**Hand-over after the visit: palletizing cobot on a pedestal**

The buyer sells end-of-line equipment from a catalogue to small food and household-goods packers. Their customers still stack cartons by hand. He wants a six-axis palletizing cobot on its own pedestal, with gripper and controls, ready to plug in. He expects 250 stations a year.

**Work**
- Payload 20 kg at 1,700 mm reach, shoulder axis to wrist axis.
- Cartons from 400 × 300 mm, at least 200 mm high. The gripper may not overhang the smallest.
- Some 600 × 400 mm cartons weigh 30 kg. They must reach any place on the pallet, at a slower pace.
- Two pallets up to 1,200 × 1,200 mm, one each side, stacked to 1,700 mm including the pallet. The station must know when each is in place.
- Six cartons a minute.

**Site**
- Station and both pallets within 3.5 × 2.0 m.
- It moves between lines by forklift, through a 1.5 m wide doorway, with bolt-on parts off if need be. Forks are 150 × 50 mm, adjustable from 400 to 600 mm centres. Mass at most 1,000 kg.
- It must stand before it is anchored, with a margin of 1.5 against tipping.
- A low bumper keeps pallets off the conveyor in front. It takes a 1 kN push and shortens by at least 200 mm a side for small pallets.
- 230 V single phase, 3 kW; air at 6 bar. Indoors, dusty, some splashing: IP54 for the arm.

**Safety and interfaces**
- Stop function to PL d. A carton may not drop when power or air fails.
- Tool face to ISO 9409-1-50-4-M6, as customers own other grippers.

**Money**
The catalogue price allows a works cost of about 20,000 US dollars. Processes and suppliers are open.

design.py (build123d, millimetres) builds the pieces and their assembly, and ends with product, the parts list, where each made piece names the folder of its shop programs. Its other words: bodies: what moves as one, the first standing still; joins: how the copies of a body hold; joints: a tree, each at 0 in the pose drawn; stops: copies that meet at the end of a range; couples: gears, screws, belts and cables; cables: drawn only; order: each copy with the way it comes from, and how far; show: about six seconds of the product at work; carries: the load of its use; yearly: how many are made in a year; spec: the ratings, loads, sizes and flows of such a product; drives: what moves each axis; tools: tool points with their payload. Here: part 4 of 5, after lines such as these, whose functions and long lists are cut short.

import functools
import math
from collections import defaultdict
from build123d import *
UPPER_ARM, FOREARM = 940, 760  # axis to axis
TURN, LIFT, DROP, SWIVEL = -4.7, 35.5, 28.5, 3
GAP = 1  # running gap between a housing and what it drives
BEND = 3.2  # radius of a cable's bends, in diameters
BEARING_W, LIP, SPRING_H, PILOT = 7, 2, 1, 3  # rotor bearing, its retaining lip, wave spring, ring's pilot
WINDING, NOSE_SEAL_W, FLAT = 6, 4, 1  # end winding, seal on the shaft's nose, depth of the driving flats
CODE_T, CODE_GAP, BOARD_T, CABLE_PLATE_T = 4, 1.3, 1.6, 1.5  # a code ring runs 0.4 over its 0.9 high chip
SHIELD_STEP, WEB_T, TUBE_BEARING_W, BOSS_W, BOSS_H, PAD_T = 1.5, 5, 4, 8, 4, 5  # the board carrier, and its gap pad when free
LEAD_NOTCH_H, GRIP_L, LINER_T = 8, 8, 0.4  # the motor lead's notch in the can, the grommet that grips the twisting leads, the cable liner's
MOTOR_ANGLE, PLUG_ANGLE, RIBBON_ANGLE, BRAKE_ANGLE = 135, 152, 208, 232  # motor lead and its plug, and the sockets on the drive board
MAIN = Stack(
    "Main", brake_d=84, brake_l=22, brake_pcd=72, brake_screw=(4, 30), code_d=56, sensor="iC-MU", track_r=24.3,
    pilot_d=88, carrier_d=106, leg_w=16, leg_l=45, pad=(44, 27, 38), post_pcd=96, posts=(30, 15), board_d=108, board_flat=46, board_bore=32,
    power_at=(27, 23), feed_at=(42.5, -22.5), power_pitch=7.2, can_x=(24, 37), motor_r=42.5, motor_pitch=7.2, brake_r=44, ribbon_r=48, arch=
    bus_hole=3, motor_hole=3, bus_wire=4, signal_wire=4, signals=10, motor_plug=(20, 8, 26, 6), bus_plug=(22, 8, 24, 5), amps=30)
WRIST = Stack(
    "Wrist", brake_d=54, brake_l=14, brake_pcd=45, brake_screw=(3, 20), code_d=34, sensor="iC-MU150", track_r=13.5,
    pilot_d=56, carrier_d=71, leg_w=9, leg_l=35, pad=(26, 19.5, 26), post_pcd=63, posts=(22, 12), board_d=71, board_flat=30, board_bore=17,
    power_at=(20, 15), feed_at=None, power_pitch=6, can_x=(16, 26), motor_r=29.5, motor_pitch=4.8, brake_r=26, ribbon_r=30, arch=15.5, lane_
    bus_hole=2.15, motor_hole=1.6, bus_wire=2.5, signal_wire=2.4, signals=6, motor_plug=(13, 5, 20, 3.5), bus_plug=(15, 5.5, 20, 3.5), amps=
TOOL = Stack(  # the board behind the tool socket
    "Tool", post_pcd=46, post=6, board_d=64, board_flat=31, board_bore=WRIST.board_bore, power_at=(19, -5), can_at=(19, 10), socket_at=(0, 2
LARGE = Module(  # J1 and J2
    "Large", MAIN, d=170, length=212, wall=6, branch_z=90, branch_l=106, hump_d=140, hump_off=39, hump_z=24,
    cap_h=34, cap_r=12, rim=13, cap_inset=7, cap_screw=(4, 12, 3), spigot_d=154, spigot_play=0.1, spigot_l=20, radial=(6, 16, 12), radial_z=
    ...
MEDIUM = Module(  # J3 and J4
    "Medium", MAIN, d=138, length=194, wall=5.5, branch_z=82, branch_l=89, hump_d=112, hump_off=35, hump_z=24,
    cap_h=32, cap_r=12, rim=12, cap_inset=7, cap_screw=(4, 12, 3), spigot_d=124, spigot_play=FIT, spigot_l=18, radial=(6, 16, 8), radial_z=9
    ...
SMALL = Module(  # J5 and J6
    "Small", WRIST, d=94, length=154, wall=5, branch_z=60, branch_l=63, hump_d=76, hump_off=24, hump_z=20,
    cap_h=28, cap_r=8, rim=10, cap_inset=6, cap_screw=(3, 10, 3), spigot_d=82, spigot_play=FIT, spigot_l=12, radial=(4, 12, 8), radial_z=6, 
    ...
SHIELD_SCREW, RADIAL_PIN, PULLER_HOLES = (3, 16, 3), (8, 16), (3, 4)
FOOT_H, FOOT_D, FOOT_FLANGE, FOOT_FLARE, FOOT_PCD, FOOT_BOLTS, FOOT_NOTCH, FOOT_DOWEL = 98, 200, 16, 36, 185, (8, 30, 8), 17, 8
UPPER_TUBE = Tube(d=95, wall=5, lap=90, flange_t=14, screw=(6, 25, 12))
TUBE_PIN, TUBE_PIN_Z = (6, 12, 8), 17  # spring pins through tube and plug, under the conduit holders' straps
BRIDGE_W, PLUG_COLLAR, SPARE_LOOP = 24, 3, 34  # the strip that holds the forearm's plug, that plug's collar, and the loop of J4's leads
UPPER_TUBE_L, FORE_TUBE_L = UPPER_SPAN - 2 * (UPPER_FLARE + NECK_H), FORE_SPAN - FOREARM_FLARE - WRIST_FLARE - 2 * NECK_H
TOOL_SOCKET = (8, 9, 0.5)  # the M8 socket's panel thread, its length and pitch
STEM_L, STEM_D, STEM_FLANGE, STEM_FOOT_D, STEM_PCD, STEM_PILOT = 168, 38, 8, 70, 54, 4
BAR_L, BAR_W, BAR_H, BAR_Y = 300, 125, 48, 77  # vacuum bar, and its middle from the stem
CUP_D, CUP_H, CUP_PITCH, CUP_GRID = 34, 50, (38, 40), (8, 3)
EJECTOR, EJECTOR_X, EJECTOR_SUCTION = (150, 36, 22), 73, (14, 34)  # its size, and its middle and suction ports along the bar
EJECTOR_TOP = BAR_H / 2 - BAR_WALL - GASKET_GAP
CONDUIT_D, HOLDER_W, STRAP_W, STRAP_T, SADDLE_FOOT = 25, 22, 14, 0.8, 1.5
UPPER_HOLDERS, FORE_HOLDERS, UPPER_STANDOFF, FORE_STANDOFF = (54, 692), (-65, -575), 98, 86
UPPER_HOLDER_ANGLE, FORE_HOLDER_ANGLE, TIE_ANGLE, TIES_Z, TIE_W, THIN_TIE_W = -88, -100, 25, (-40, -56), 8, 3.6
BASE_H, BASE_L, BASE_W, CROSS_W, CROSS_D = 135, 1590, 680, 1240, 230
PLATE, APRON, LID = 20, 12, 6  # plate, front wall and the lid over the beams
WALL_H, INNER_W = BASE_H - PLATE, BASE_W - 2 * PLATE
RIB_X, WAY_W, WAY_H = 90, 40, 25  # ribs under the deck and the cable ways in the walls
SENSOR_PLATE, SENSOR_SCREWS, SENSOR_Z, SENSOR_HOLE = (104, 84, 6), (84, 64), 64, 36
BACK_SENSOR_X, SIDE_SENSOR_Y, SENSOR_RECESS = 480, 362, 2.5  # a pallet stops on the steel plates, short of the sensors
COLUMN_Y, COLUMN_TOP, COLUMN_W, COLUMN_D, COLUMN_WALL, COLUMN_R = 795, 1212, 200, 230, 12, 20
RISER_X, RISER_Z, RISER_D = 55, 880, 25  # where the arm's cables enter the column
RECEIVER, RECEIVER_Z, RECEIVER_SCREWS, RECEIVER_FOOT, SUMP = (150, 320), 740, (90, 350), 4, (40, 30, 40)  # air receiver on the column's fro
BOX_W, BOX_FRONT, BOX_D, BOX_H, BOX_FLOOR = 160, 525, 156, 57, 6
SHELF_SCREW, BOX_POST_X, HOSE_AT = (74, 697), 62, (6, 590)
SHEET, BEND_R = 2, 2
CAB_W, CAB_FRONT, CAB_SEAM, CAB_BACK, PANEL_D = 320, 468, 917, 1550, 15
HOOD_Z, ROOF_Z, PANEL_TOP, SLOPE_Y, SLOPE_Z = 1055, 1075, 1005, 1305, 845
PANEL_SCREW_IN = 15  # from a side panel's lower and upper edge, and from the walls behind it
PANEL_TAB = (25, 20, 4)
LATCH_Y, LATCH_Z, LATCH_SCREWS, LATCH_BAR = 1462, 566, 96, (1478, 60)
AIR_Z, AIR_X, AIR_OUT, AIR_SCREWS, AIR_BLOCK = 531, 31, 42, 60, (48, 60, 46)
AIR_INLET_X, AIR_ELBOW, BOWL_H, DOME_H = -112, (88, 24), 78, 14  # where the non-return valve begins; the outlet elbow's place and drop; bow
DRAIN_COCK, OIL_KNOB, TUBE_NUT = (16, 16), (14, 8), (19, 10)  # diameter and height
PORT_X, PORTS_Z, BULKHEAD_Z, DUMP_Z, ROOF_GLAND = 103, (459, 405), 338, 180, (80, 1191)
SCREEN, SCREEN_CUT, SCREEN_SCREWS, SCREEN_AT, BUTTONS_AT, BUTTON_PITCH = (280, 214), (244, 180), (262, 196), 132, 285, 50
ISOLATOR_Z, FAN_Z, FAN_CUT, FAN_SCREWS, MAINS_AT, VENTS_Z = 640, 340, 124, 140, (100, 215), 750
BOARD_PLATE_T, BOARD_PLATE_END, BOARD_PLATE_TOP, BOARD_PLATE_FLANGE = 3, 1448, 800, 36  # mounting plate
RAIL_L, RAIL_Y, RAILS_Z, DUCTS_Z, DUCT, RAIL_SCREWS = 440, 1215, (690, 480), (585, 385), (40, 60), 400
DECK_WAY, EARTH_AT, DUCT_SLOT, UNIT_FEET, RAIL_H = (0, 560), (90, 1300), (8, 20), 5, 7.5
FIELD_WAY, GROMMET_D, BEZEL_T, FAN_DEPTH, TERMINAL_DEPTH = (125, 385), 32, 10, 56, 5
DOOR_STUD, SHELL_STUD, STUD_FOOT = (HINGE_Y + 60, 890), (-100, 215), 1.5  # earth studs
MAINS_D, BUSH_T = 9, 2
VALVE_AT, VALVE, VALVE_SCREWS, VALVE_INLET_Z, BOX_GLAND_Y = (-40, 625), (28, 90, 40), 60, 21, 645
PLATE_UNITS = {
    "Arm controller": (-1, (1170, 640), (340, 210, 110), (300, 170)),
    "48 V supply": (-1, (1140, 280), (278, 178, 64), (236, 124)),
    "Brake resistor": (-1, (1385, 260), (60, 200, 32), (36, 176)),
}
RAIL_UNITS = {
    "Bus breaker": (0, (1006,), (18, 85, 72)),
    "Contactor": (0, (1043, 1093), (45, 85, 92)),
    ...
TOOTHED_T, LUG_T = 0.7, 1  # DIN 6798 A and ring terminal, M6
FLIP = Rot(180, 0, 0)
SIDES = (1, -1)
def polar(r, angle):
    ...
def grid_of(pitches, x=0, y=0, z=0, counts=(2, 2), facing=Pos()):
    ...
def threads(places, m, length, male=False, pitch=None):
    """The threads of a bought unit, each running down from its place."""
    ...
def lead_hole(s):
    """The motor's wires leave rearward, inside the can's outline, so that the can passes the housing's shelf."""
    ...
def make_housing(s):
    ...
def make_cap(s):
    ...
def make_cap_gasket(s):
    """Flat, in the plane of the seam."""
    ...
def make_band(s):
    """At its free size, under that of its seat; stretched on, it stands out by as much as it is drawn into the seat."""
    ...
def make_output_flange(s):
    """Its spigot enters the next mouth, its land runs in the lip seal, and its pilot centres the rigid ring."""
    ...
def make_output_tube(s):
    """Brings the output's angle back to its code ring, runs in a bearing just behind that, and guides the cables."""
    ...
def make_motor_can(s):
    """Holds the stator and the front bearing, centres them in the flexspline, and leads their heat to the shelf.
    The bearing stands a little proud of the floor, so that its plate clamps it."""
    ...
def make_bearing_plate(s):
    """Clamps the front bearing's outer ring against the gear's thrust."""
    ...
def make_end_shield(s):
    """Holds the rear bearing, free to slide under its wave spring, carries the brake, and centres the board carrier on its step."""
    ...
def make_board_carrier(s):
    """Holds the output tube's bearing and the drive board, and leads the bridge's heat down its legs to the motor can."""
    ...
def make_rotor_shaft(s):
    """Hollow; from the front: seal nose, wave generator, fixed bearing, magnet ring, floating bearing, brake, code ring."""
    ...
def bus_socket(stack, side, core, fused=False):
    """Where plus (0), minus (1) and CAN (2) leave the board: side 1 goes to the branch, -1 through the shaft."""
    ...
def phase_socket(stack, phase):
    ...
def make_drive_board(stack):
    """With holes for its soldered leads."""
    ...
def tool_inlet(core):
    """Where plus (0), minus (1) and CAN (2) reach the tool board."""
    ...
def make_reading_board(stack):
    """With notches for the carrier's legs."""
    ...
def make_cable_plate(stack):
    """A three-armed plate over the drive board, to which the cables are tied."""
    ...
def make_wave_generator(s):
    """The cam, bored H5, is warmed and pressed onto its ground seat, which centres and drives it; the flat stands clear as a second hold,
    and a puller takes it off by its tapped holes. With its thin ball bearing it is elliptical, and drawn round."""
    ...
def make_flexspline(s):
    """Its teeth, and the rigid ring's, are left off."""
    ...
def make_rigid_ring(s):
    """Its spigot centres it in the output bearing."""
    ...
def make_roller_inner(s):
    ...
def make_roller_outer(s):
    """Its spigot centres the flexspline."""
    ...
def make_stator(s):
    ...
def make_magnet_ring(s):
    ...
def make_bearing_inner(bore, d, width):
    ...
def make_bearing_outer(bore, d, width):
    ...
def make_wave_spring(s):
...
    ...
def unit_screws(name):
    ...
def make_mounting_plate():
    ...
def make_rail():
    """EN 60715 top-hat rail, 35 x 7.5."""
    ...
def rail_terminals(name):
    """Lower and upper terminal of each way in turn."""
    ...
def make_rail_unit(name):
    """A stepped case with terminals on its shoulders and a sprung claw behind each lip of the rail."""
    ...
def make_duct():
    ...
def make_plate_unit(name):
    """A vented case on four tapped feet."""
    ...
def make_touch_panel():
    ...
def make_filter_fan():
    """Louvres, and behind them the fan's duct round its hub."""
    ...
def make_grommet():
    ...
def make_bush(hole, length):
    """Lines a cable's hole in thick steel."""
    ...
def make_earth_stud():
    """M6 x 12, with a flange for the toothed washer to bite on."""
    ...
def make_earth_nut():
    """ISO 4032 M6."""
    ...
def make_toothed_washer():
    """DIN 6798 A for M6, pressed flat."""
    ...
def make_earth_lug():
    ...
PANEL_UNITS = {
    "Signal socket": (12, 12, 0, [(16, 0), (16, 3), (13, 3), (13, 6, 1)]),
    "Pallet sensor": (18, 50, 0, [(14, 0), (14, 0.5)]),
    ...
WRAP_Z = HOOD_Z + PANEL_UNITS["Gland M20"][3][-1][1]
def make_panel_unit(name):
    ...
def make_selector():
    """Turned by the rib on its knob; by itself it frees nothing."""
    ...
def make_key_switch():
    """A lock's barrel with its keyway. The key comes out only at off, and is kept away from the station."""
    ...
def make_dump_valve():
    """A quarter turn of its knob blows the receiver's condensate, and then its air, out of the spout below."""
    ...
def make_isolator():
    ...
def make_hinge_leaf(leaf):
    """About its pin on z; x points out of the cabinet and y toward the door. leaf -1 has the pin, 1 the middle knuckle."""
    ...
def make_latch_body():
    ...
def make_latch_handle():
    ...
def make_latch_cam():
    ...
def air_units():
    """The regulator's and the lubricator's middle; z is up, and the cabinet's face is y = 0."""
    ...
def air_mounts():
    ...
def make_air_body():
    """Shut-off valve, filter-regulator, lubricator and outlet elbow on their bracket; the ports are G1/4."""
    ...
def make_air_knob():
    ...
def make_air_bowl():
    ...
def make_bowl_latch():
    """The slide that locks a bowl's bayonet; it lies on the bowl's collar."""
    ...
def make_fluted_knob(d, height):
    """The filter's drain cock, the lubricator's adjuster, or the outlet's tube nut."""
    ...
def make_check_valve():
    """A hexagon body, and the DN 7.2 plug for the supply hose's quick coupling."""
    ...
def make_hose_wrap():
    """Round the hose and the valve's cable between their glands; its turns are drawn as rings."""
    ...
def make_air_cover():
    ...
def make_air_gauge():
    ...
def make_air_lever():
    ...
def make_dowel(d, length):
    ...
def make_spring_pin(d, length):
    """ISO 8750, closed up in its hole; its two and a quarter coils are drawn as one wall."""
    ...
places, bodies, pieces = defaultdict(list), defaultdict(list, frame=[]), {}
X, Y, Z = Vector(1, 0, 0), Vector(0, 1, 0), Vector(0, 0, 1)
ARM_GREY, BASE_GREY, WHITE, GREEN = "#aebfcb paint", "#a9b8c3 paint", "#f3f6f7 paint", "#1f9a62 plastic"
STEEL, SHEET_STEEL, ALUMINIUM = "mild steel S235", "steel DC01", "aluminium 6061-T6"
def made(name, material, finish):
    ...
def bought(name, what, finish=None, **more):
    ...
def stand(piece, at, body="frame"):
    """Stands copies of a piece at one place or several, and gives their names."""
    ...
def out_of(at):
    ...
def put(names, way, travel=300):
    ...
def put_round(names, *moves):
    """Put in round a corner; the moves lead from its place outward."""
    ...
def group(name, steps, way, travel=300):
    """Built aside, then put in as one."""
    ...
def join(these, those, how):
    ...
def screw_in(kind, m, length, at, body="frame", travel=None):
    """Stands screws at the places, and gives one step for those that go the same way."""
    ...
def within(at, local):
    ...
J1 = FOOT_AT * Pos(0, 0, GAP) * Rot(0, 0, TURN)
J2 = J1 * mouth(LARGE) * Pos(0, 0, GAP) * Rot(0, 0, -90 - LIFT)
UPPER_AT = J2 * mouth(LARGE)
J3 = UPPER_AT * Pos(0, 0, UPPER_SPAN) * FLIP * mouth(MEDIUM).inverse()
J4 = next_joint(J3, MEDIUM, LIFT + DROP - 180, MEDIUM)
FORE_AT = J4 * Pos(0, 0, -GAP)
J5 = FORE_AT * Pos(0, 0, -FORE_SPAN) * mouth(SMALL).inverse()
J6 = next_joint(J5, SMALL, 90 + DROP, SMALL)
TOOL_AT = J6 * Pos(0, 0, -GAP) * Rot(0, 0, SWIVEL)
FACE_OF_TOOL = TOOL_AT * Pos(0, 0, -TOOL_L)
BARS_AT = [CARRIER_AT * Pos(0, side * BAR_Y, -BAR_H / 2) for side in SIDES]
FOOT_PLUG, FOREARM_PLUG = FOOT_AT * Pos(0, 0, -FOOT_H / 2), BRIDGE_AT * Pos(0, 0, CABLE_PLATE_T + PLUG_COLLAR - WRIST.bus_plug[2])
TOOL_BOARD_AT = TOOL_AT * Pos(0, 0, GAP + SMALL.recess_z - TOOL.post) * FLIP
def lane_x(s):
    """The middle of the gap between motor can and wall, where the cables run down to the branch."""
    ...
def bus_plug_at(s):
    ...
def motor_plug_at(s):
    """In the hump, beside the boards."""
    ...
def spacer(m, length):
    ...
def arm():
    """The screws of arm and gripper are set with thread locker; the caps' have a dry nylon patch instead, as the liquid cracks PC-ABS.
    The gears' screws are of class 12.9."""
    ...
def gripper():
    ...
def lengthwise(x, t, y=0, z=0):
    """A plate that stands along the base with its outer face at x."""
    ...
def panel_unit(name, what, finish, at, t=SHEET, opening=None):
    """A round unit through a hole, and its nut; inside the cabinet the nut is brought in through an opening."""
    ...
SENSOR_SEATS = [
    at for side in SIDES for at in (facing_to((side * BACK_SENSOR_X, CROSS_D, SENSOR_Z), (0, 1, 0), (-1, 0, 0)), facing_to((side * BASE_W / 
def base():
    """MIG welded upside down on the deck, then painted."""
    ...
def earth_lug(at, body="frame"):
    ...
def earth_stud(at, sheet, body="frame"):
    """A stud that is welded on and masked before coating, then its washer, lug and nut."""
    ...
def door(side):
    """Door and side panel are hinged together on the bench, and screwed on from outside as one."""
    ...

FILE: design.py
def cabinet():
    """The shell and the face are spot and stitch welded, powder coated and fitted out, then screwed to the deck behind and before the column.
    Their studs and clinch nuts go in before the coat."""
    def part(name, at):
        return stand(made(name, SHEET_STEEL, BASE_GREY), at)

    def tabs(y, way):
        spots = [at * Pos(0, 0, -SHEET - PANEL_TAB[2]) * Rot(0, 0, 90 - 90 * side * way) for side in SIDES for at in panel_screws(side) if abs(at.position.Y - y) < 2 * PANEL_SCREW_IN]
        return stand(made("Panel tab", STEEL, BASE_GREY), spots)

    wall = part("Partition", across(CAB_SEAM, BASE_H))
    shell = part("Rear shell", SHELL_AT)
    bar = part("Latch bar", on_back(0, LATCH_Z) * Pos(0, 0, -SHEET) * FLIP)
    frames = part("Door frame", [lengthwise(side * CAB_W / 2, SHEET, CAB_SEAM, BASE_H) for side in SIDES])
    face = part("Cabinet face", FACE_AT)
    face_tabs, wall_tabs = (tabs(*inner) for inner in PANEL_WALLS)
    join(shell, wall + bar + frames, "weld")
    join(wall, frames + wall_tabs, "weld")
    join(face, face_tabs, "weld")
    nut = bought("Clinch nut", "CLINCH M5")
    ears, tops = stand(nut, behind(PLATE_EARS, BOARD_PLATE_T + SHEET)), stand(nut, behind(HOOD_SCREWS, 2 * SHEET))
    join(ears, wall, "press")
    join(tops, face, "press")
    backs = stand(nut, behind(FAN_MOUNTS))
    join(backs, shell, "press")
    steps = [put(wall, Z), put(ears + wall_tabs, -Y, 30), put(shell, Y), put_round(backs, Y * -110, X * 400), put(bar, -Y, 50), put(frames[:1], X), put(frames[1:], -X)]
    steps += [put_round(names, Y * -110, X * -400) for names in earth_stud(SHELL_EARTH, shell)]
    front = [put(face, Z), put(face_tabs, Y, 80), put(tops, -Z, 10)]

    screen, fan = on_slope(0, SCREEN_AT), on_back(0, FAN_Z)
    steps += [put(stand(bought("Touch panel", "touch panel 12 inch 24 V 10 W", "black plastic", grams=1900, threads=threads(grid_of(SCREEN_SCREWS, facing=FLIP), 4, 8)), screen), out_of(screen), 80)]
    steps += screw_in("Button", 4, 8, behind(SCREEN_MOUNTS))
    steps += [put(stand(bought("Grommet", f"open grommet {RISER_D} x {GROMMET_D}", "black rubber", material="rubber EPDM"), WAYS), -Y, 30)]
    isolator, at = "main isolator 2-pole 230 V 25 A, 22 mm mount", on_back(0, ISOLATOR_Z)
    steps += [put(stand(bought("Isolator knob", isolator, "red plastic", grams=60, threads=threads([Pos()], 22, 16, True, 1.5)), at), Y, 40)]
    steps += [put_round(stand(bought("Isolator", isolator, "grey plastic", grams=150, threads=threads([FLIP], 22, 18, False, 1.5)), behind([at])), Y * -110, X * 400)]
    for unit in (
            ("Stop button", "emergency stop button 22 mm, two break contacts, 24 V", "red plastic", BUTTONS[:1]),
            ("Push button", "push button 22 mm 24 V (start, pause, reset)", "white plastic", BUTTONS[1:4]),
            ("Release selector", "six-way rotary selector 22 mm 24 V 2 A (which brake)", "black plastic", BUTTONS[4:5]),
            ("Release switch", "key switch 22 mm 24 V 2 A, turn and hold to run, spring return to off (brake release)", "chrome", BUTTONS[5:]),
            ("Pallet lamp", "pallet signal lamp 24 V 1 W", "black plastic", ROOF_GLANDS),
            ("Mains gland", f"cable gland M20 with cord grip, closed on {MAINS_D} mm", "light grey plastic", [MAINS_GLAND])):
        steps += panel_unit(*unit, opening=X * 400)
    for unit in (
            ("Dump valve", "bulkhead drain and dump valve 10 bar, hand-turned, for 10 mm tube", "black plastic", [DUMP_VALVE]),
            ("Signal socket", "M12 panel socket with cap", "black plastic", SIGNAL_PORTS),
            ("Air bulkhead", "bulkhead push-in fitting for 10 mm tube", "white plastic", [BULKHEAD])):
        front += panel_unit(*unit)

    air, at = "air preparation unit G1/4: non-return valve, lockable exhausting shut-off valve, filter-regulator and lubricator with back flow", Pos(0, CAB_FRONT + SHEET, AIR_Z)
    regulator, (_, height, depth) = at * air_units()[0], AIR_BLOCK
    unit = stand(bought("Air unit body", air, "aluminium", grams=520, threads=threads(air_mounts(), 5, 8)), at)
    unit += stand(bought("Regulator knob", air, "black plastic", grams=25), regulator * Pos(0, 0, height / 2))
    unit += stand(bought("Air bowl", air, "white plastic", grams=45), [at * middle * Pos(0, 0, -height / 2) for middle in air_units()])
    unit += stand(bought("Air unit cover", air, "#1f5fd0 plastic", grams=6), [at * middle * Pos(0, -depth / 2, 0) * Rot(90, 0, 0) for middle in air_units()])
    unit += stand(bought("Air gauge", air, "white plastic", grams=12), regulator * Pos(0, -depth / 2 - 4, 0) * Rot(90, 0, 0))
    unit += stand(bought("Air valve sleeve", air, "#1f5fd0 plastic", grams=15), regulator * Pos(-62, 0, 0) * Rot(0, 90, 0))
    unit += stand(bought("Air bowl latch", air, "black plastic", grams=2), [at * middle * Pos(0, 0, -height / 2) for middle in air_units()])
    unit += stand(bought("Air drain cock", air, "black plastic", grams=3), regulator * Pos(0, 0, -height / 2 - BOWL_H) * FLIP)
    unit += stand(bought("Lubricator knob", air, "black plastic", grams=2), at * air_units()[1] * Pos(0, 0, height / 2 + DOME_H))
    unit += stand(bought("Air tube nut", air, "black plastic", grams=2), at * Pos(AIR_ELBOW[0], -AIR_OUT, -AIR_ELBOW[1]) * FLIP)
    unit += stand(bought("Non-return valve", air, "nickel", grams=35), at * Pos(AIR_INLET_X, -AIR_OUT, 0) * Rot(0, -90, 0))
    front += [put(unit, -Y), *screw_in("Button", 5, 8, behind(AIR_MOUNTS))]

    plate_copy = stand(made("Mounting plate", "galvanised steel DX51D", "zinc steel"), PLATE_AT)
    rail_nuts = stand(nut, behind([at for z in RAILS_Z + DUCTS_Z for at in rail_screws(z)], BOARD_PLATE_T))
    join(rail_nuts, plate_copy, "press")
    order = [*group("mounting plate", [put(plate_copy, Z), put(rail_nuts, -X, 10)], Z), *screw_in("Cap", 6, 16, plate_feet(BASE_H + BOARD_PLATE_T)), *group("cabinet", steps, Z, 1200)]
    sills = cabinet_screws(BASE_H + SHEET)
    order += group("cabinet face", front, -Y) + screw_in("Cap", 6, 16, sills[:2]) + screw_in("Button", 5, 8, PLATE_EARS)
    order += [put_round(screw_in("Cap", 6, 16, [at])[0]["put"], Z * 90, Y * -40, X * 400 * side) for side, at in zip(SIDES, sills[2:])]
    order += [put(names, Z, 30) for names in earth_lug(DECK_EARTH)] + screw_in("Cap", 6, 16, [DECK_EARTH * Pos(0, 0, TOOTHED_T + LUG_T)])
    order += switchgear() + door(1) + door(-1)
    order += [put(stand(bought("Filter fan", "filter fan 150 mm 24 V 5 W", "white plastic", grams=650), fan), Y, 80), *screw_in("Button", 5, 16, [at * Pos(0, 0, BEZEL_T) for at in FAN_MOUNTS])]
    hood = [put(part("Hood", HOOD_AT), Z), *panel_unit("Gland M20", "cable gland M20", "light grey plastic", [HOOD_GLAND])]
    return order + group("hood", hood, Z, 250) + screw_in("Button", 5, 8, HOOD_SCREWS)


def switchgear():
    what = {
        "Arm controller": ("six-axis robot controller 24 V 60 W, CAN FD", "dark grey paint", 5200),
        "48 V supply": ("power supply 230 V to 48 V 50 A 2400 W, with its own fans", "aluminium", 3300),
        "Brake resistor": ("braking resistor 2.2 ohm 300 W, with a 150 C thermal switch", "aluminium", 700),
        "Bus breaker": ("electronic DC breaker 48 V 30 A, 50 A for 5 s", "white plastic", 130),
        "Contactor": ("DC contactor 48 V 63 A, 24 V coil, two mirror contacts", "grey plastic", 520),
        "Shunt regulator": ("shunt regulator 54 V 25 A", "dark grey plastic", 350),
        "Safety relay": ("safety relay 24 V, configurable, four two-channel inputs, monitored reset, contactor feedback input, PL d, two delayed outputs", "yellow plastic", 400),
        "24 V supply": ("power supply 230 V to 24 V 10 A 240 W", "aluminium", 1000),
        "Control breaker": ("DC circuit breaker 1-pole 24 V Z6", "white plastic", 120),
        "Breaker": ("circuit breaker 2-pole 230 V C16", "white plastic", 240),
        "Release battery": ("DC UPS 24 V 2 A, with its fuse and 1.2 Ah battery", "dark grey plastic", 900),
        "Inrush limiter": ("DC inrush limiter 48 V 60 A: precharges through 10 ohm, then bridges it", "dark grey plastic", 220),
        "PLC": ("PLC 24 V 8 W, 24 inputs, 16 outputs", "dark grey plastic", 520),
        "Terminal block": ("terminal row, 10 ways with earth and bridges", "grey plastic", 160),
        "Mains filter": ("mains filter 230 V 16 A", "zinc steel", 450),
        "Release timer": ("pulse timer 24 V 2 A, solid-state, 0.1 s on and 0.4 s off, settings sealed", "white plastic", 70),
    }
    steps = []
    for name, (side, middle, _, spacing) in PLATE_UNITS.items():
        unit = bought(name, *what[name][:2], grams=what[name][2], threads=threads(grid_of(spacing, facing=FLIP), 5, 12))
        steps += [put(stand(unit, on_plate(side, *middle)), X * side), *screw_in("Button", 5, 12, behind(unit_screws(name), BOARD_PLATE_T))]
    rails = stand(bought("Rail", "top-hat rail 35 x 7.5", "zinc steel"), [on_plate(1, RAIL_Y, z) for z in RAILS_Z])
    ducts = stand(bought("Wire duct", "slotted wire duct 40 x 60", "grey plastic", material="PVC"), [on_plate(1, RAIL_Y, z) for z in DUCTS_Z])
    steps += [put(rails + ducts, X), *screw_in("Button", 5, 8, [at * Pos(0, 0, t) for zs, t in ((RAILS_Z, 1), (DUCTS_Z, 2)) for z in zs for at in rail_screws(z)])]
    for name, (rail, ys, _) in RAIL_UNITS.items():
        units = stand(bought(name, what[name][0] + ", with rail clip", what[name][1], grams=what[name][2]), [on_plate(1, y, RAILS_Z[rail]) for y in ys])
        join(units, [rails[rail]], "snap")
        steps.append(put(units, X))
    return steps


def valve_box():
    at = Pos(0, COLUMN_Y, COLUMN_TOP)
    valve = bought("Vacuum valve", "solenoid valve block 24 V 2 W: bistable supply valve, blow-off valve and vacuum switch", "aluminium", grams=220, threads=threads(grid_of((0, VALVE_SCREWS), counts=(1, 2), facing=FLIP), 4, 10))
    shelf = [put(stand(made("Box shelf", STEEL, BASE_GREY), at), Z), *panel_unit("Gland M20", "cable gland M20", "light grey plastic", [Pos(*HOSE_AT, COLUMN_TOP) * FLIP], BOX_FLOOR)]
    shelf += [put(stand(valve, Pos(*VALVE_AT, COLUMN_TOP + BOX_FLOOR)), Z), *screw_in("Cap", 4, 12, within(at, valve_screws(0)))]
    shelf += [put(stand(spacer(4, BOX_H - SHEET), within(at, box_posts(BOX_FLOOR))), Z)]
    cover = [put(stand(made("Box cover", SHEET_STEEL, BASE_GREY), BOX_COVER), Z)]
    cover += panel_unit("Teach button", "push button 22 mm 24 V (hand guiding)", "#5a1c28 plastic", [BOX_BUTTON])
    cover += panel_unit("Conduit gland", "conduit gland M32", "black plastic", [BOX_GLAND])
    wrap = stand(bought("Hose wrap", "spiral cable wrap for a 15 mm bundle", "#dfe8ec plastic", material="HDPE", flexible=True), Pos(*HOSE_AT, WRAP_Z))
    return [
        *group("valve shelf", shelf, Z), *screw_in("Cap", 6, 16, within(at, shelf_screws(BOX_FLOOR))), {"put": wrap, "in_place": "wound"},
        *group("box cover", cover, Z, 80), *screw_in("Button", 4, 8, within(at, box_posts(BOX_FLOOR + BOX_H)))]


order = base() + cabinet() + valve_box() + arm() + gripper()


# ================================================================ cables and hoses
# Rails
#   230 V 16 A  mains gland, isolator, breaker, filter, terminal row; its earth goes to the deck, and on to shell, doors, filter and both supplies
#   48 V 30 A   48 V supply, electronic bus breaker (50 A for 5 s), two contactors in series, inrush limiter (4.8 A into the drives' 4.1 mF),
#               shunt regulator with its resistor, then a red and a black wire of 4 mm2 from joint to joint
#   48 V 15 A   a fuse on J4's drive board, then wires of 1.5 mm2 to J5 and J6
#   24 V 6 A    24 V supply, control breaker, terminal row: a red and a blue wire each to arm controller, PLC, safety relay, touch panel, fan and release battery
#   24 V 2 A    release battery, either contactor's second mirror contact, key switch, pulse timer, selector, and a core of the grey cable to each brake;
#               it returns by the bus's black wire
#   12 V 1 A, 3.3 V 0.15 A   made on each drive board from the 48 V, for gate drivers and processor; the reading board makes 5 V of the 12
#   24 V 0.5 A, 3.3 V 0.1 A  made on the tool board behind its 1 A fuse, from a red and a black wire through J6's shaft, for the tool socket and its processor
#   air, 6 bar  non-return valve, air unit, bulkhead, receiver, vacuum valve, two 8 mm tubes in the conduit to the ejectors; two 6 mm tubes lead to the vacuum switch and
#               bring the blow-off. If the air fails, the receiver's switch has the carton set down; its 5 L feed the ejectors for 3 s, and then their flaps shut.
#               The shut-off valve lies behind the non-return valve, so closing it exhausts the receiver too, and both gauges read the receiver;
#               a hose from the receiver's sump leads to the dump valve in the cabinet's face
# Loads
#   motors J1 to J6       the bridge on the joint's drive board (31, 17 and 6 A rated); three phase wires of 4, 2.5 and 0.75 mm2, by the motor plug and through the end shield
#   brakes J1 to J6       a transistor on the drive board, pulsed to 24 V; a two-core lead; a second transistor closes them when the bridge is shut. With the drives
#                         or the mains off, the key frees the chosen one while it is held, in pulses that open it for 40 ms: the loaded arm sinks 8 mm a pulse
#   encoders, two a joint the reading board's chips; a flat cable to the drive board, and the grey CAN cable to the arm controller,
#                         which keeps count of the whole turns while the brakes hold
#   stop button           the safety relay, which tells the controller to brake, then drops the contactors and the 24 V stop core, which shuts the gate
#                         drivers and cuts the brakes' coils past the processors, through a divider on each drive board; the vacuum valve keeps its place
#   contactors            an output of the safety relay each; it takes the reset button only while both are open and the release key is off
#   two signal sockets    the safety relay's inputs for the line's stop buttons and for a scanner or light curtain; the resistor's thermal switch has the fourth
#   buttons, pallet sensors, pressure switch, the other two signal sockets   PLC inputs, a cable each; teach button and vacuum switch share the valve's cable
#   vacuum valve, pallet lamps   PLC outputs, a cable each
#   fan                   terminal row
#   tool socket           the tool board, by an eight-core lead: 24 V, 0 V, two outputs of 0.5 A, four inputs (24 V or 0 to 10 V).
#                         The board has CAN from J6's drive board; the stop and release cores end at J6
# Red, blue, brown, orange and green-yellow leads, the bus's black ones and the feedback loop are single wires; the others have several cores, and end at one terminal
# Power leads are soldered into the drive boards, and part at the in-line plugs; the small plugs of the signal and brake leads are left off
cables = []
RED, BLUE, BLACK, GREY, ORANGE, EARTH, PALE = "red rubber", "blue rubber", "black rubber", "grey rubber", "orange rubber", "#9ab820 rubber", "#dfe8ec plastic"


def on(at, body, *points):
    return [(body, (at * Pos(*point)).position) for point in points]


def fixed(*points):
    return on(Pos(), "frame", *points)


def lead(d, finish, corners):
    """A cable in straight runs with rounded corners."""
    corners = [c for c, before in zip(corners, [None] + corners) if not before or (c[1] - before[1]).length > 0.1]
    runs = [(b[1] - a[1]).normalized() for a, b in zip(corners, corners[1:])]
    through = [[*corners[0], runs[0]]]
    for (body, at), before, after in zip(corners[1:], runs, runs[1:] + runs[-1:]):
        tangent = BEND * d * math.tan(math.radians(before.get_angle(after)) / 2)
        for point, way in ((at - before * tangent, before), (at + after * tangent, after)):
            if (point - through[-1][1]).dot(way) > 1:
                through.append([body, point, way])
    cables.append({"d": d, "finish": finish, "through": through})


def hose(d, finish, *points):
    """A hose that swings freely through points (frame, body, place, direction)."""
    through = [[body, (at * Pos(*place)).position, (at * Pos(*way)).position - at.position] for at, body, place, way in points]
    cables.append({"d": d, "finish": finish, "through": [[body, place, way.normalized()] for body, place, way in through]})


# ---------------------------------------------------------------- in the arm
AXES = [(LARGE, J1, "shoulder"), (LARGE, J2, "upper arm"), (MEDIUM, J3, "upper arm"), (MEDIUM, J4, "elbow"), (SMALL, J5, "forearm"), (SMALL, J6, "wrist")]


def from_board(s, socket, *onward):
    top = s.driver_z + BOARD_T + s.stack.arch
    return [(*socket, s.driver_z + BOARD_T), (*socket, top), (*onward[0][:2], top), *onward]


def through_shaft(axis, core, y, fused=False):
    s, at, body = AXES[axis]
    return on(at, body, *from_board(s, bus_socket(s.stack, -1, core, fused), (0, y, s.reader_z)))


def to_plug(axis, core, y):
    """From the board down past its flat, and between can and wall to the bus plug."""
    s, at, body = AXES[axis]
    flat, lane, top = s.stack.board_flat + 3.5, lane_x(s), bus_plug_at(s).position.Z + s.stack.bus_plug[2]
    return on(at, body, *from_board(s, bus_socket(s.stack, 1, core), (flat, y + s.stack.lane_y, s.driver_z - 2), (lane, y, s.brake_z + 8), (lane, y, top)))


def through_branch(axis, y):
    """From the bus plug out of the mouth."""
    s, at, body = AXES[axis]
    return on(at, body, (lane_x(s), y, bus_plug_at(s).position.Z), (lane_x(s), y, s.branch_z), (s.branch_l - 4, y, s.branch_z))


def spare_loop(y):
    """One turn in the forearm's root, which lets the plug be joined before the mouth is closed, and gives as J4 twists."""
    bend, half = BEND * WRIST.bus_wire, SPARE_LOOP / 2
    top, bottom = GAP + MEDIUM.recess_z - bend, (FORE_AT.inverse() * FOREARM_PLUG).position.Z + WRIST.bus_plug[2] + bend + 1.5
    return on(FORE_AT, "forearm", (0, y, top), (half, y + half, top), (SPARE_LOOP, y, (top + bottom) / 2), (half, y - half, bottom), (0, y, bottom))


def joint_leads(s, at, body):
    k, d = s.stack, s.phase_wire
    for phase in (-1, 0, 1):
        spread = Pos(*polar(0.6 * d, 120 * phase))
        plug, hole = (motor_plug_at(s) * Pos(0, phase * k.motor_plug[3])).position, (lead_hole(s) * spread).position
        winding = (Rot(0, 0, MOTOR_ANGLE) * Pos(s.stator_d / 2 - 5, 0, s.can_end - 9) * spread).position
        lead(d, ORANGE, on(at, body, *from_board(s, phase_socket(k, phase), tuple(plug + Z * k.motor_plug[2]))))
        lead(d, ORANGE, on(at, body, tuple(plug), tuple(plug - Z * 6), (hole.X, hole.Y, s.brake_z + 4), (hole.X, hole.Y, s.can_end - 1), tuple(winding)))
    lane, coil = ((*polar(r, BRAKE_ANGLE - 10), s.brake_z + 8) for r in (k.board_d / 2 + 2.5, k.brake_d / 2))
    lead(2, BLACK, on(at, body, *from_board(s, polar(k.brake_r, BRAKE_ANGLE), lane, coil)))
    low, high, edge = s.reader_z + BOARD_T + 1, s.driver_z + BOARD_T + 1, k.board_d / 2
    x, y = polar(k.ribbon_r - 4, RIBBON_ANGLE)
    lead(0.3, "white plastic", on(at, body, (x - 4, y, low), (-edge, y, low), (-edge, y, high), (x - 4, y, high)))


def arm_harness():
    """J1 and J2 are fed through their shafts and pass the bus on by their branches; J3 to J6 the other way round.
    Each grey cable moves the brakes' release cores down one pin."""
    for axis, (s, at, body) in enumerate(AXES):
        joint_leads(s, at, body)
        k = s.stack
        for core, (d, finish) in enumerate(((k.bus_wire, RED), (k.bus_wire, BLACK), (k.signal_wire, GREY))):
            y = (1 - core) * k.bus_plug[3]
            if axis == 0:
                lead(d, finish, up_column(core, y) + on(FOOT_PLUG, "frame", (0, y, 0)))
                start = on(FOOT_PLUG, "frame", (0, y, k.bus_plug[2]))
            elif axis < 3:
                start = through_branch(axis - 1, y)
            elif axis == 4:
                lead(d, finish, through_shaft(3, core, y, True) + spare_loop(y) + on(FOREARM_PLUG, "forearm", (0, y, k.bus_plug[2])))
                start = on(FOREARM_PLUG, "forearm", (0, y, 0))
            else:
                start = through_shaft(axis - 1, core, y)
            lead(d, finish, start + (through_shaft(axis, core, y) if axis < 2 else through_branch(axis, y))[::-1])
            lead(d, finish, to_plug(axis, core, y))
            if axis == 5:
                pad, top = tool_inlet(core), BOARD_T + TOOL.arch
                lead(d, finish, through_shaft(axis, core, y) + on(TOOL_BOARD_AT, "tool", (0, -y, -2 * GRIP_L), (0, -y, top), (*pad, top), (*pad, BOARD_T)))
    back = (TOOL_BOARD_AT.inverse() * TOOL_AT * tool_socket() * Pos(0, 0, -TOOL_SOCKET[1] / 2)).position
    lead(WRIST.signal_wire, GREY, on(TOOL_BOARD_AT, "tool", (*TOOL.socket_at, BOARD_T), (*TOOL.socket_at, back.Z), tuple(back)))


# ---------------------------------------------------------------- in the cabinet
LOOP_X, OVER_PLATE = 120, BOARD_PLATE_TOP + 30  # where the wires loop in front of the units, and cross the plate

def terminal(name, way, upper, copy=0):
    """The corners from a terminal of a unit on a rail out to the loop."""
    rail, ys, _ = RAIL_UNITS[name]
    at = (on_plate(1, ys[copy], RAILS_Z[rail]) * rail_terminals(name)[2 * way + upper]).position
    return [(at.X - TERMINAL_DEPTH, at.Y, at.Z), (LOOP_X, at.Y, at.Z)]


def ducted(start, duct, y):
    """On from a loop into a duct, and along it."""
    return [*start, (LOOP_X, start[-1][1], DUCTS_Z[duct]), (30, start[-1][1], DUCTS_Z[duct]), (30, y, DUCTS_Z[duct])]


def wire(d, finish, start, end, duct=None):
    if duct is not None:
        start = ducted(start, duct, end[-1][1]) + [(LOOP_X, end[-1][1], DUCTS_Z[duct])]
    lead(d, finish, fixed(*start, *end[::-1]))


def behind_plate(name, y, x=-45):
    """From a socket in the top of a unit on the plate's back, over the plate's edge to the loop."""
    _, middle, (_, height, _), _ = PLATE_UNITS[name]
    top = middle[1] + height / 2
    round_controller = [(x, y, top + 30), (-125, y, top + 30), (-125, y, OVER_PLATE)] if name == "48 V supply" else [(x, y, OVER_PLATE)]
    return [(x, y, top), *round_controller, (LOOP_X, y, OVER_PLATE)]


def up_column(core, y):
    """From the shunt regulator or the controller through a grommet, and up the column."""
    x, z = (RISER_X, RISER_Z + 3 - 6 * core) if core < 2 else (-RISER_X, RISER_Z)
    start = terminal("Shunt regulator", core, 1) if core < 2 else behind_plate("Arm controller", 1040, x)[:1]
    x0, y0, _ = start[-1]
    return fixed(*start, (x0, y0, z), (x, 985, z), (x, COLUMN_Y + y, z), (0, COLUMN_Y + y, COLUMN_TOP - 100))


def rear_of(at, name, lead_out=25):
    """The corners from the back of a round unit straight out of it."""
    length = PANEL_UNITS[name][1]
    return [tuple((at * Pos(0, 0, -length - more)).position) for more in (0, lead_out)]


def behind_screen(x):
    return [tuple((on_slope(x, SCREEN_AT) * Pos(0, 0, -depth)).position) for depth in (42, 70)]


def to_front(name, way, k):
    """From a unit along the duct below it, through the partition and past the column; the cables lie side by side."""
    dx, dz = polar(4 + 4 * (k % 2), 36 * k)
    x, z = FIELD_WAY[0] + dx, FIELD_WAY[1] + dz
    return ducted(terminal(name, way, 0), RAIL_UNITS[name][0], 975) + [(x, 975, z), (x, 600 + 4 * k, z)]


def at_lug(at, seat=STUD_FOOT):
    """The corners from an earth lug's tail, straight off its sheet."""
    return [tuple((at * Pos(0, 18, seat + TOOTHED_T + LUG_T / 2 + out)).position) for out in (0, 30)]


def mains_wiring():
    (x, z), isolator_y, earth = MAINS_AT, CAB_BACK - SHEET - 62, terminal("Terminal block", 8, 0)
    stripped = [(x, CAB_BACK - 70, z), (x, CAB_BACK - 110, z)]
    lead(MAINS_D, BLACK, fixed((x, CAB_BACK + 18, z), stripped[0]))
    for way, finish in ((0, "brown rubber"), (2, BLUE)):
        feed, onward = ([(16, isolator_y, height), (16, isolator_y - 20, height), (LOOP_X + 6 * way, isolator_y - 20, height)] for height in (ISOLATOR_Z - 22 + 6 * way, ISOLATOR_Z + 10 + 6 * way))
        wire(3.5, finish, stripped, feed)
        wire(3.5, finish, onward, terminal("Breaker", way, 1))
        wire(3.5, finish, terminal("Breaker", way, 0), terminal("Mains filter", way + 2, 1))
        wire(3.5, finish, terminal("Mains filter", way + 2, 0), terminal("Terminal block", 7 + way, 0), 1)
    for way, finish in enumerate(("brown rubber", EARTH, BLUE)):
        y = 1257 + 5 * way
        wire(3.5, finish, terminal("Terminal block", 7 + way, 1), terminal("24 V supply", 2 + way, 0))
        wire(3.5, finish, terminal("Terminal block", 7 + way, 1) + [(LOOP_X + 18, y, 560)], behind_plate("48 V supply", y)[:-1] + [(LOOP_X + 18, y, OVER_PLATE)])

    wire(3.5, EARTH, stripped, at_lug(DECK_EARTH, 0))
    wire(4, EARTH, earth, at_lug(DECK_EARTH, 0))
    wire(3.5, EARTH, earth, terminal("Mains filter", 3, 0), 1)
    wire(4, EARTH, at_lug(DECK_EARTH, 0) + [(EARTH_AT[0], BOARD_PLATE_END + 30, z - 40)], at_lug(SHELL_EARTH) + [(SHELL_STUD[0], BOARD_PLATE_END + 30, z - 40)])
    for side, name in zip(SIDES, ("right door", "left door")):
        loop = [(LOOP_X, 1270, OVER_PLATE + 15), (side * LOOP_X, 1080, OVER_PLATE + 15), (side * LOOP_X, 1010, OVER_PLATE - 150), (side * LOOP_X, 950, OVER_PLATE - 150)]
        lead(4, EARTH, fixed(*terminal("Terminal block", 8, 1), *loop) + on(Pos(), name, *at_lug(DOOR_EARTHS[side])[::-1]))


def cabinet_wiring():
    mains_wiring()
    wire(5, RED, behind_plate("48 V supply", 1020), terminal("Bus breaker", 0, 1))
    wire(5, RED, terminal("Bus breaker", 0, 0), terminal("Contactor", 1, 0))
    wire(5, RED, terminal("Contactor", 1, 1), terminal("Contactor", 1, 1, 1))
    wire(5, RED, terminal("Contactor", 1, 0, 1), terminal("Inrush limiter", 0, 1))
    wire(5, RED, terminal("Inrush limiter", 2, 1), terminal("Shunt regulator", 0, 0))
    wire(3, BLACK, terminal("Inrush limiter", 1, 1), terminal("Shunt regulator", 1, 0), 0)
    wire(5, BLACK, behind_plate("48 V supply", 1195), terminal("Shunt regulator", 3, 0))
    wire(6, GREY, behind_plate("Brake resistor", 1385, -20), terminal("Shunt regulator", 3, 1))
    wire(3, "yellow rubber", behind_plate("Brake resistor", 1400, -20), terminal("Safety relay", 3, 1))

    wire(3, RED, terminal("24 V supply", 0, 1), terminal("Control breaker", 0, 1))
    wire(3, RED, terminal("Control breaker", 0, 0), terminal("Terminal block", 0, 1), 0)
    wire(3, BLUE, terminal("24 V supply", 1, 0), terminal("Terminal block", 3, 1), 0)
    for pole, finish in enumerate((RED, BLUE)):
        way, x = 3 * pole, 54 + 4 * pole
        wire(3, finish, terminal("Terminal block", way, 0), terminal("PLC", 11 + pole, 0), 1)
        wire(3, finish, terminal("Terminal block", way + 1, 1), terminal("Safety relay", pole, 0))
        wire(3, finish, terminal("Terminal block", way + 2, 1), behind_plate("Arm controller", 1316 + 6 * pole))
        wire(3, finish, terminal("Terminal block", way + 2, 1), terminal("Release battery", pole, 0), 0)
        wire(3, finish, behind_screen(20 + 8 * pole), terminal("Terminal block", way + 1, 1) + [(LOOP_X, 1330 + 6 * pole, OVER_PLATE)])
        wire(3, finish, terminal("Terminal block", way, 0), [(x, CAB_BACK - FAN_DEPTH, FAN_Z + 55), (x, CAB_BACK - FAN_DEPTH - 25, FAN_Z + 55), (LOOP_X, CAB_BACK - FAN_DEPTH - 25, FAN_Z + 55)])

    # Each coil has an output of its own. The feedback loop runs through a mirror contact of each contactor and the release key's break contact
    selector, key = rear_of(BUTTONS[4], "Release selector"), rear_of(BUTTONS[5], "Release switch")
    to_key = [key + [(LOOP_X, 1440 + 5 * k, OVER_PLATE - 20)] for k in range(3)]
    for copy in (0, 1):
        wire(4, GREY, terminal("Safety relay", 4 + copy, 0), terminal("Contactor", 3, 0, copy), 0)
    wire(3, "yellow rubber", terminal("Safety relay", 4, 1), terminal("Contactor", 0, 1, 1))
    wire(3, "yellow rubber", terminal("Contactor", 0, 0, 1), terminal("Contactor", 0, 1))
    wire(3, "yellow rubber", to_key[0], terminal("Contactor", 0, 0), 0)
    wire(3, "yellow rubber", to_key[0], terminal("Safety relay", 5, 1))

    # The other two mirror contacts lie side by side, so that the brakes can be freed as soon as either contactor is open
    wire(3, BLUE, terminal("Release battery", 1, 0), terminal("Shunt regulator", 2, 0), 0)
    wire(3, BLUE, terminal("Release battery", 1, 0), terminal("Release timer", 0, 1))
    wire(3, RED, terminal("Release battery", 2, 0), terminal("Contactor", 2, 0, 1), 0)
    for upper in (0, 1):
        wire(3, RED, terminal("Contactor", 2, upper, 1), terminal("Contactor", 2, upper))
    wire(3, RED, to_key[1], terminal("Contactor", 2, 1, 1))
    wire(3, RED, to_key[2], terminal("Release timer", 1, 1))
    wire(3, RED, selector + [(LOOP_X, 1460, OVER_PLATE - 20)], terminal("Release timer", 1, 0))
    wire(4, GREY, selector, behind_plate("Arm controller", 1050, -RISER_X)[:2])
    wire(4, "yellow rubber", terminal("Safety relay", 0, 1), behind_plate("Arm controller", 1215))
    wire(5, "green rubber", terminal("PLC", 0, 1), behind_plate("Arm controller", 1075))
    wire(5, "green rubber", behind_screen(60), behind_plate("Arm controller", 1290)[:2])

    wire(4, "yellow rubber", rear_of(BUTTONS[0], "Stop button") + [(LOOP_X, 1400, OVER_PLATE)], terminal("Safety relay", 1, 1) + [(LOOP_X, 1200, OVER_PLATE)])
    wire(3, "yellow rubber", rear_of(BUTTONS[3], "Push button") + [(LOOP_X, 1400, OVER_PLATE - 10)], terminal("Safety relay", 2, 1) + [(LOOP_X, 1212, OVER_PLATE - 10)])
    for k, at in enumerate(BUTTONS[1:4]):
        wire(3, GREY, rear_of(at, "Push button") + [(LOOP_X, 1425 + 5 * k, OVER_PLATE - 20)], terminal("PLC", 10 + k, 1), 0)
    for k, at in enumerate(ROOF_GLANDS):
        wire(3, GREY, rear_of(at, "Pallet lamp") + [(LOOP_X, 1130 + 10 * k, OVER_PLATE + 40)], terminal("PLC", 8 + k, 1))
    for k, at in enumerate(SIGNAL_PORTS):
        wire(3, GREY if k < 2 else "yellow rubber", to_front("PLC" if k < 2 else "Safety relay", k, k), rear_of(at, "Signal socket", 40))
    for k, at in enumerate(SENSOR_SEATS):
        tail = rear_of(at * Pos(0, 0, SENSOR_PLATE[2] - SENSOR_RECESS), "Pallet sensor", 40)
        lane, notch = math.copysign(4 + 6 * (k % 2), at.position.X), WALL_H - WAY_H / 2
        below = [(lane, DECK_WAY[1], FIELD_WAY[1] - 60), (lane, DECK_WAY[1], notch), (lane, tail[1][1], notch)]
        wire(4, BLACK, to_front("PLC", 4 + k, 4 + k) + below, tail)


# ---------------------------------------------------------------- air, and the conduit along the arm
def air_lines():
    (x, y), box_z, here = HOSE_AT, BOX_GLAND.position.Z, Pos()
    elbow = (AIR_ELBOW[0], CAB_FRONT + SHEET - AIR_OUT, AIR_Z - AIR_ELBOW[1] - TUBE_NUT[1])
    valve_y = VALVE_AT[1] - VALVE[1] / 2
    inlet, outlet, drain = (tuple((RECEIVER_AT * port * Pos(0, 0, -14)).position) for port in receiver_ports())
    switch, beside_tank = tuple((RECEIVER_AT * receiver_ports()[0] * Pos(SUMP[0] / 2, 0, -SUMP[1] / 2)).position), RECEIVER[0] / 2 + 25
    lead(10, "clear", fixed(elbow, (elbow[0], elbow[1] - 20, BULKHEAD_Z + 70), (PORT_X, elbow[1] - 20, BULKHEAD_Z), (PORT_X, CAB_FRONT - 10, BULKHEAD_Z)))
    lead(10, PALE, fixed((PORT_X, CAB_FRONT + 10, BULKHEAD_Z), (PORT_X, y - 65, BULKHEAD_Z), (inlet[0], y - 65, inlet[2]), inlet))
    dump = rear_of(DUMP_VALVE, "Dump valve", -14)[1]
    lead(10, PALE, fixed(drain, (*drain[:2], drain[2] - 70), (dump[0], drain[1], BULKHEAD_Z), (dump[0], drain[1], DUMP_Z), dump))
    lead(10, PALE, fixed(outlet, (*outlet[:2], outlet[2] + 30), (x - 2, y, HOOD_Z - 40), (x - 2, y, COLUMN_TOP + BOX_FLOOR + VALVE_INLET_Z - 6)))
    wire(3, GREY, to_front("PLC", 9, 9), [switch, (beside_tank, *switch[1:])])
    past_tank = [(beside_tank, y + 25, FIELD_WAY[1] + 100), (beside_tank, y + 25, outlet[2] + 20), (x + 5, y, HOOD_Z - 40)]
    lead(4, PALE, fixed(*to_front("PLC", 8, 8), *past_tank, (x + 5, y, box_z + 6), (x + 5, VALVE_AT[1] + 29, box_z + 6), (VALVE_AT[0] + VALVE[0] / 2 - 3, VALVE_AT[1] + 29, box_z + 6)))
    lead(3, GREY, fixed(*rear_of(BOX_BUTTON, "Teach button", 9), (VALVE_AT[0], valve_y, box_z - 8)))
    for d, dy, dz in ((8, 4, 0), (8, -4, 0), (6, 0, 6), (6, 0, -6)):
        lead(d, PALE, fixed((VALVE_AT[0] - VALVE[0] / 2, BOX_GLAND_Y + dy, box_z + dz), (-BOX_W / 2, BOX_GLAND_Y + dy, box_z + dz)))

    upper, fore, stem = UPPER_AT * Rot(0, 0, UPPER_HOLDER_ANGLE), FORE_AT * Rot(0, 0, FORE_HOLDER_ANGLE), FACE_OF_TOOL * Rot(0, 0, TIE_ANGLE)
    beside, end = (STEM_D + CONDUIT_D) / 2 + 2, TIES_Z[1] - 14
    # The conduit slides in the holders' eyes, so that the wrist draws its slack from the loop over the elbow
    hose(
        CONDUIT_D, BLACK, (here, "frame", (8 - BOX_W / 2, BOX_GLAND_Y, box_z), (-1, 0, 0)), (here, "frame", (-20 - BOX_W / 2, BOX_GLAND_Y, box_z), (-1, 0, 0)),
        (here, "frame", (-215, 730, 1200), (0, 1, -0.2)), (here, "frame", (-90, 940, 1240), (1, 0.7, 0.3)), (here, "frame", (70, 975, 1300), (1, 0, 0.7)),
        (here, "shoulder", (175, 890, 1440), (0.2, -0.9, 0.9)),
        *[(upper, "upper arm", (UPPER_STANDOFF, 0, z), (0, 0, 1)) for z in UPPER_HOLDERS],
        (here, "elbow", (25, 55, 2185), (-0.6, -0.8, 0)), (here, "elbow", (-42, -50, 2065), (-0.15, -0.25, -1)),
        *[(fore, "forearm", (FORE_STANDOFF, 0, z), (0, 0, -1)) for z in FORE_HOLDERS],
        (here, "wrist", (-64, -758, 1615), (0.3, -0.3, -1)), (here, "tool", (-22, -738, 1500), (0.3, 0.65, -0.7)),
        *[(stem, "tool", (beside, 0, z), (0, 0, -1)) for z in (TIES_Z[0], end)])
    for side, bar in zip(SIDES, BARS_AT):
        for d, port, height, dx in ((8, bar_ports()[0], 16, 4), (6, sense_port(), 14, -4)):
            top = port.position + Z * height
            hose(d, PALE, (stem, "tool", (beside + dx, 4 * side, end + 4), (0, 0, -1)), (bar, "tool", (0.6 * top.X, 0.6 * top.Y - 30 * side, top.Z + 48), (1, 0.5 * side, -0.3)), (bar, "tool", tuple(top), (0, 0, -1)))


SUCTION = (places["Ejector"][0] * Pos(EJECTOR_SUCTION[0], 0, EJECTOR_TOP - EJECTOR[2] / 2)).position
arm_harness()
cabinet_wiring()
air_lines()


# ================================================================ the work: a carton from the conveyor to the right pallet
def pose(turn, reach, height, tilt=0):
    """The six angles that hold the cups level at a height and a distance from the column."""
    rise = height + (J5.position.Z - BARS_AT[0].position.Z + BAR_H / 2 + CUP_H) - J2.position.Z
    span = math.hypot(reach, rise)
    lift = math.degrees(math.atan2(rise, reach) + math.acos((UPPER_ARM ** 2 + span ** 2 - FOREARM ** 2) / (2 * UPPER_ARM * span)))
    bend = 180 - math.degrees(math.acos((UPPER_ARM ** 2 + FOREARM ** 2 - span ** 2) / (2 * UPPER_ARM * FOREARM)))
    shoulder, elbow = LIFT - lift, bend - LIFT - DROP
    return {"J1": turn - TURN, "J2": round(shoulder, 1), "J3": round(elbow, 1), "J4": tilt, "J5": round(shoulder + elbow, 1), "J6": -SWIVEL - turn / 2}


show = [
    {"move": pose(0, 1250, 950), "seconds": 1},
    {"move": pose(0, 1200, 1350, 15), "seconds": 0.8},
    {"move": pose(90, 1050, 1200), "seconds": 1.8},
    {"move": pose(90, 1000, 650), "seconds": 0.9},
    {"move": pose(90, 1050, 1200, -15), "seconds": 0.8},
    {"move": {f"J{k}": 0 for k in range(1, 7)}, "seconds": 1.8},
]


def copies(name, piece):
    return [at * piece for at in places[name]]


if __name__ == "__main__":
    assembly = Compound(children=[
        *copies("Deck", make_deck()),  # Deck
        *copies("Crossbar wall", make_crossbar_wall()),  # Crossbar wall
        *copies("Crossbar back", make_crossbar_back()),  # Crossbar back
        *copies("Stem side", make_stem_side()),  # Stem side
        *copies("Pocket wall", make_pocket_wall()),  # Pocket wall
        *copies("Rear wall", make_rear_wall()),  # Rear wall
        *copies("Rear rib", make_rib()),  # Rear rib
        *copies("Crossbar end", make_crossbar_end()),  # Crossbar end
        *copies("Channel lid", make_channel_lid()),  # Channel lid
        *copies("Front wall", make_front_wall()),  # Front wall
        *copies("Front floor", make_front_floor()),  # Front floor
        *copies("Beam runner", make_beam_runner()),  # Beam runner
        *copies("Rear floor", make_rear_floor()),  # Rear floor
        *copies("Beam", make_beam()),  # Beam
        *copies("Beam cap", make_beam_cap()),  # Beam cap
        *copies("Nut bar", make_nut_bar()),  # Nut bar
        *copies("Tip foot", make_tip_foot()),  # Tip foot
        *copies("Floor bracket", make_floor_bracket()),  # Floor bracket
        *copies("Sensor plate", make_sensor_plate()),  # Sensor plate
        *copies("Pallet sensor", make_panel_unit("Pallet sensor")),  # Pallet sensor
        *copies("Column foot", make_column_foot()),  # Column foot
        *copies("Column", make_column()),  # Column
        *copies("Column head", make_column_head()),  # Column head
        *copies("Riser bush", make_bush(RISER_D, COLUMN_WALL)),  # Riser bush
        *copies("Deck bush", make_bush(WAY_W, PLATE)),  # Deck bush
        *copies("Air receiver", make_receiver()),  # Air receiver
        *copies("Receiver gauge", make_receiver_gauge()),  # Receiver gauge
        *copies("Partition", make_partition()),  # Partition
        *copies("Rear shell", make_rear_shell()),  # Rear shell
        *copies("Latch bar", make_latch_bar()),  # Latch bar
        *copies("Door frame", make_door_frame()),  # Door frame
        *copies("Cabinet face", make_cabinet_face()),  # Cabinet face
        *copies("Side panel", make_side_panel()),  # Side panel
        *copies("Panel tab", make_panel_tab()),  # Panel tab
        *copies("Earth stud", make_earth_stud()),  # Earth stud
        *copies("Toothed washer", make_toothed_washer()),  # Toothed washer
        *copies("Earth lug", make_earth_lug()),  # Earth lug
        *copies("Earth nut", make_earth_nut()),  # Earth nut
        *copies("Touch panel", make_touch_panel()),  # Touch panel
        *copies("Grommet", make_grommet()),  # Grommet
        *copies("Isolator knob", make_panel_unit("Isolator knob")),  # Isolator knob
        *copies("Isolator", make_isolator()),  # Isolator
        *copies("Stop button", make_panel_unit("Stop button")),  # Stop button
        *copies("Push button", make_panel_unit("Push button")),  # Push button
        *copies("Release selector", make_selector()),  # Release selector
        *copies("Release switch", make_key_switch()),  # Release switch
        *copies("Pallet lamp", make_panel_unit("Pallet lamp")),  # Pallet lamp
        *copies("Mains gland", make_panel_unit("Mains gland")),  # Mains gland
        *copies("Dump valve", make_dump_valve()),  # Dump valve
        *copies("Signal socket", make_panel_unit("Signal socket")),  # Signal socket
        *copies("Air bulkhead", make_panel_unit("Air bulkhead")),  # Air bulkhead
        *copies("Air unit body", make_air_body()),  # Air unit body
        *copies("Regulator knob", make_air_knob()),  # Regulator knob
        *copies("Air bowl", make_air_bowl()),  # Air bowl
        *copies("Air unit cover", make_air_cover()),  # Air unit cover
        *copies("Air gauge", make_air_gauge()),  # Air gauge
        *copies("Air valve sleeve", make_air_lever()),  # Air valve sleeve
        *copies("Air bowl latch", make_bowl_latch()),  # Air bowl latch
        *copies("Air drain cock", make_fluted_knob(*DRAIN_COCK)),  # Air drain cock
        *copies("Lubricator knob", make_fluted_knob(*OIL_KNOB)),  # Lubricator knob
        *copies("Air tube nut", make_fluted_knob(*TUBE_NUT)),  # Air tube nut
        *copies("Non-return valve", make_check_valve()),  # Non-return valve
        *copies("Mounting plate", make_mounting_plate()),  # Mounting plate
        *copies("Arm controller", make_plate_unit("Arm controller")),  # Arm controller
        *copies("48 V supply", make_plate_unit("48 V supply")),  # 48 V supply
        *copies("Brake resistor", make_plate_unit("Brake resistor")),  # Brake resistor
        *copies("Rail", make_rail()),  # Rail
        *copies("Wire duct", make_duct()),  # Wire duct
        *copies("Bus breaker", make_rail_unit("Bus breaker")),  # Bus breaker
        *copies("Contactor", make_rail_unit("Contactor")),  # Contactor
        *copies("Shunt regulator", make_rail_unit("Shunt regulator")),  # Shunt regulator
        *copies("Safety relay", make_rail_unit("Safety relay")),  # Safety relay
        *copies("24 V supply", make_rail_unit("24 V supply")),  # 24 V supply
        *copies("Control breaker", make_rail_unit("Control breaker")),  # Control breaker
        *copies("Breaker", make_rail_unit("Breaker")),  # Breaker
        *copies("Release battery", make_rail_unit("Release battery")),  # Release battery
        *copies("Inrush limiter", make_rail_unit("Inrush limiter")),  # Inrush limiter
        *copies("PLC", make_rail_unit("PLC")),  # PLC
        *copies("Terminal block", make_rail_unit("Terminal block")),  # Terminal block
        *copies("Mains filter", make_rail_unit("Mains filter")),  # Mains filter
        *copies("Release timer", make_rail_unit("Release timer")),  # Release timer
        *copies("Right door", make_door(1)),  # Right door
        *copies("Hinge frame leaf", make_hinge_leaf(-1)),  # Hinge frame leaf
        *copies("Hinge door leaf", make_hinge_leaf(1)),  # Hinge door leaf
        *copies("Latch body", make_latch_body()),  # Latch body
        *copies("Latch handle", make_latch_handle()),  # Latch handle
        *copies("Latch cam", make_latch_cam()),  # Latch cam
        *copies("Left door", make_door(-1)),  # Left door
        *copies("Filter fan", make_filter_fan()),  # Filter fan
        *copies("Hood", make_hood()),  # Hood
        *copies("Gland M20", make_panel_unit("Gland M20")),  # Gland M20
        *copies("Hose wrap", make_hose_wrap()),  # Hose wrap
        *copies("Box shelf", make_box_shelf()),  # Box shelf
        *copies("Vacuum valve", make_valve()),  # Vacuum valve
        *copies("Box cover", make_box_cover()),  # Box cover
        *copies("Teach button", make_panel_unit("Teach button")),  # Teach button
        *copies("Conduit gland", make_panel_unit("Conduit gland")),  # Conduit gland
        *copies("Foot", make_foot()),  # Foot
        *copies("Foot dowel", make_dowel(FOOT_DOWEL, 20)),  # Foot dowel
        *copies("Spring pin 8x16", make_spring_pin(*RADIAL_PIN)),  # Spring pin 8x16
        *copies("Spring pin 6x12", make_spring_pin(*TUBE_PIN[:2])),  # Spring pin 6x12
        *copies("Large rotor shaft", make_rotor_shaft(LARGE)),  # Large rotor shaft
        *copies("Large magnet ring", make_magnet_ring(LARGE)),  # Large magnet ring
        *copies("Large bearing inner ring", make_bearing_inner(*LARGE.bearing, BEARING_W)),  # Large bearing inner ring
        *copies("Large bearing outer ring", make_bearing_outer(*LARGE.bearing, BEARING_W)),  # Large bearing outer ring
        *copies("Large bearing plate", make_bearing_plate(LARGE)),  # Large bearing plate
        *copies("Large motor can", make_motor_can(LARGE)),  # Large motor can
        *copies("Large lead bush", make_lead_bush(LARGE)),  # Large lead bush
        *copies("Lead bush", make_lead_bush(MEDIUM)),  # Lead bush
        *copies("Large stator", make_stator(LARGE)),  # Large stator
        *copies("Large wave spring", make_wave_spring(LARGE)),  # Large wave spring
        *copies("Large end shield", make_end_shield(LARGE)),  # Large end shield
        *copies("Large wave generator", make_wave_generator(LARGE)),  # Large wave generator
        *copies("Large housing", make_housing(LARGE)),  # Large housing
        *copies("Large flexspline", make_flexspline(LARGE)),  # Large flexspline
        *copies("Large rigid ring", make_rigid_ring(LARGE)),  # Large rigid ring
        *copies("Large roller outer ring", make_roller_outer(LARGE)),  # Large roller outer ring
        *copies("Large roller inner ring", make_roller_inner(LARGE)),  # Large roller inner ring
        *copies("Large output seal", make_lip_seal(LARGE.land_d, LARGE.gear_d, LARGE.seal_w)),  # Large output seal
        *copies("Large output flange", make_output_flange(LARGE)),  # Large output flange
        *copies("Large nose seal", make_lip_seal(LARGE.nose_d, LARGE.nose_seal_d, NOSE_SEAL_W)),  # Large nose seal
        *copies("Large output tube", make_output_tube(LARGE)),  # Large output tube
        *copies("Large cable liner", make_cable_liner(LARGE)),  # Large cable liner
        *copies("Large brake body", make_brake_body(LARGE)),  # Large brake body
        *copies("Large brake disc", make_brake_disc(LARGE)),  # Large brake disc
        *copies("Large motor code ring", make_code_ring(LARGE, LARGE.nose_d)),  # Large motor code ring
        *copies("Large output code ring", make_output_code_ring(LARGE)),  # Large output code ring
        *copies("Large board carrier", make_board_carrier(LARGE)),  # Large board carrier
        *copies("Large tube bearing inner ring", make_bearing_inner(*LARGE.tube_bearing, TUBE_BEARING_W)),  # Large tube bearing inner ring
        *copies("Large tube bearing outer ring", make_bearing_outer(*LARGE.tube_bearing, TUBE_BEARING_W)),  # Large tube bearing outer ring
        *copies("Main reading board", make_reading_board(MAIN)),  # Main reading board
        *copies("Main drive board", make_drive_board(MAIN)),  # Main drive board
        *copies("Main cable plate", make_cable_plate(MAIN)),  # Main cable plate
        *copies("Main cable grip", make_cable_grip(MAIN, MAIN)),  # Main cable grip
        *copies("J4 cable grip", make_cable_grip(MAIN, WRIST)),  # J4 cable grip
        *copies("Main gap pad", make_gap_pad(MAIN)),  # Main gap pad

        *copies("Main motor plug", make_plug(MAIN.motor_plug, LARGE.phase_wire)),  # Main motor plug
        *copies("Main bus plug", make_plug(MAIN.bus_plug, MAIN.bus_wire)),  # Main bus plug
        *copies("Large cap gasket", make_cap_gasket(LARGE)),  # Large cap gasket
        *copies("Large cap", make_cap(LARGE)),  # Large cap
        *copies("Large band", make_band(LARGE)),  # Large band
        *copies("Upper arm tube", make_link_tube(UPPER_TUBE, UPPER_TUBE_L)),  # Upper arm tube
        *copies("Upper arm flange", make_tube_flange(UPPER_TUBE)),  # Upper arm flange
        *copies("Shoulder end", make_upper_end(LARGE)),  # Shoulder end
        *copies("Elbow end", make_upper_end(MEDIUM)),  # Elbow end
        *copies("Medium rotor shaft", make_rotor_shaft(MEDIUM)),  # Medium rotor shaft
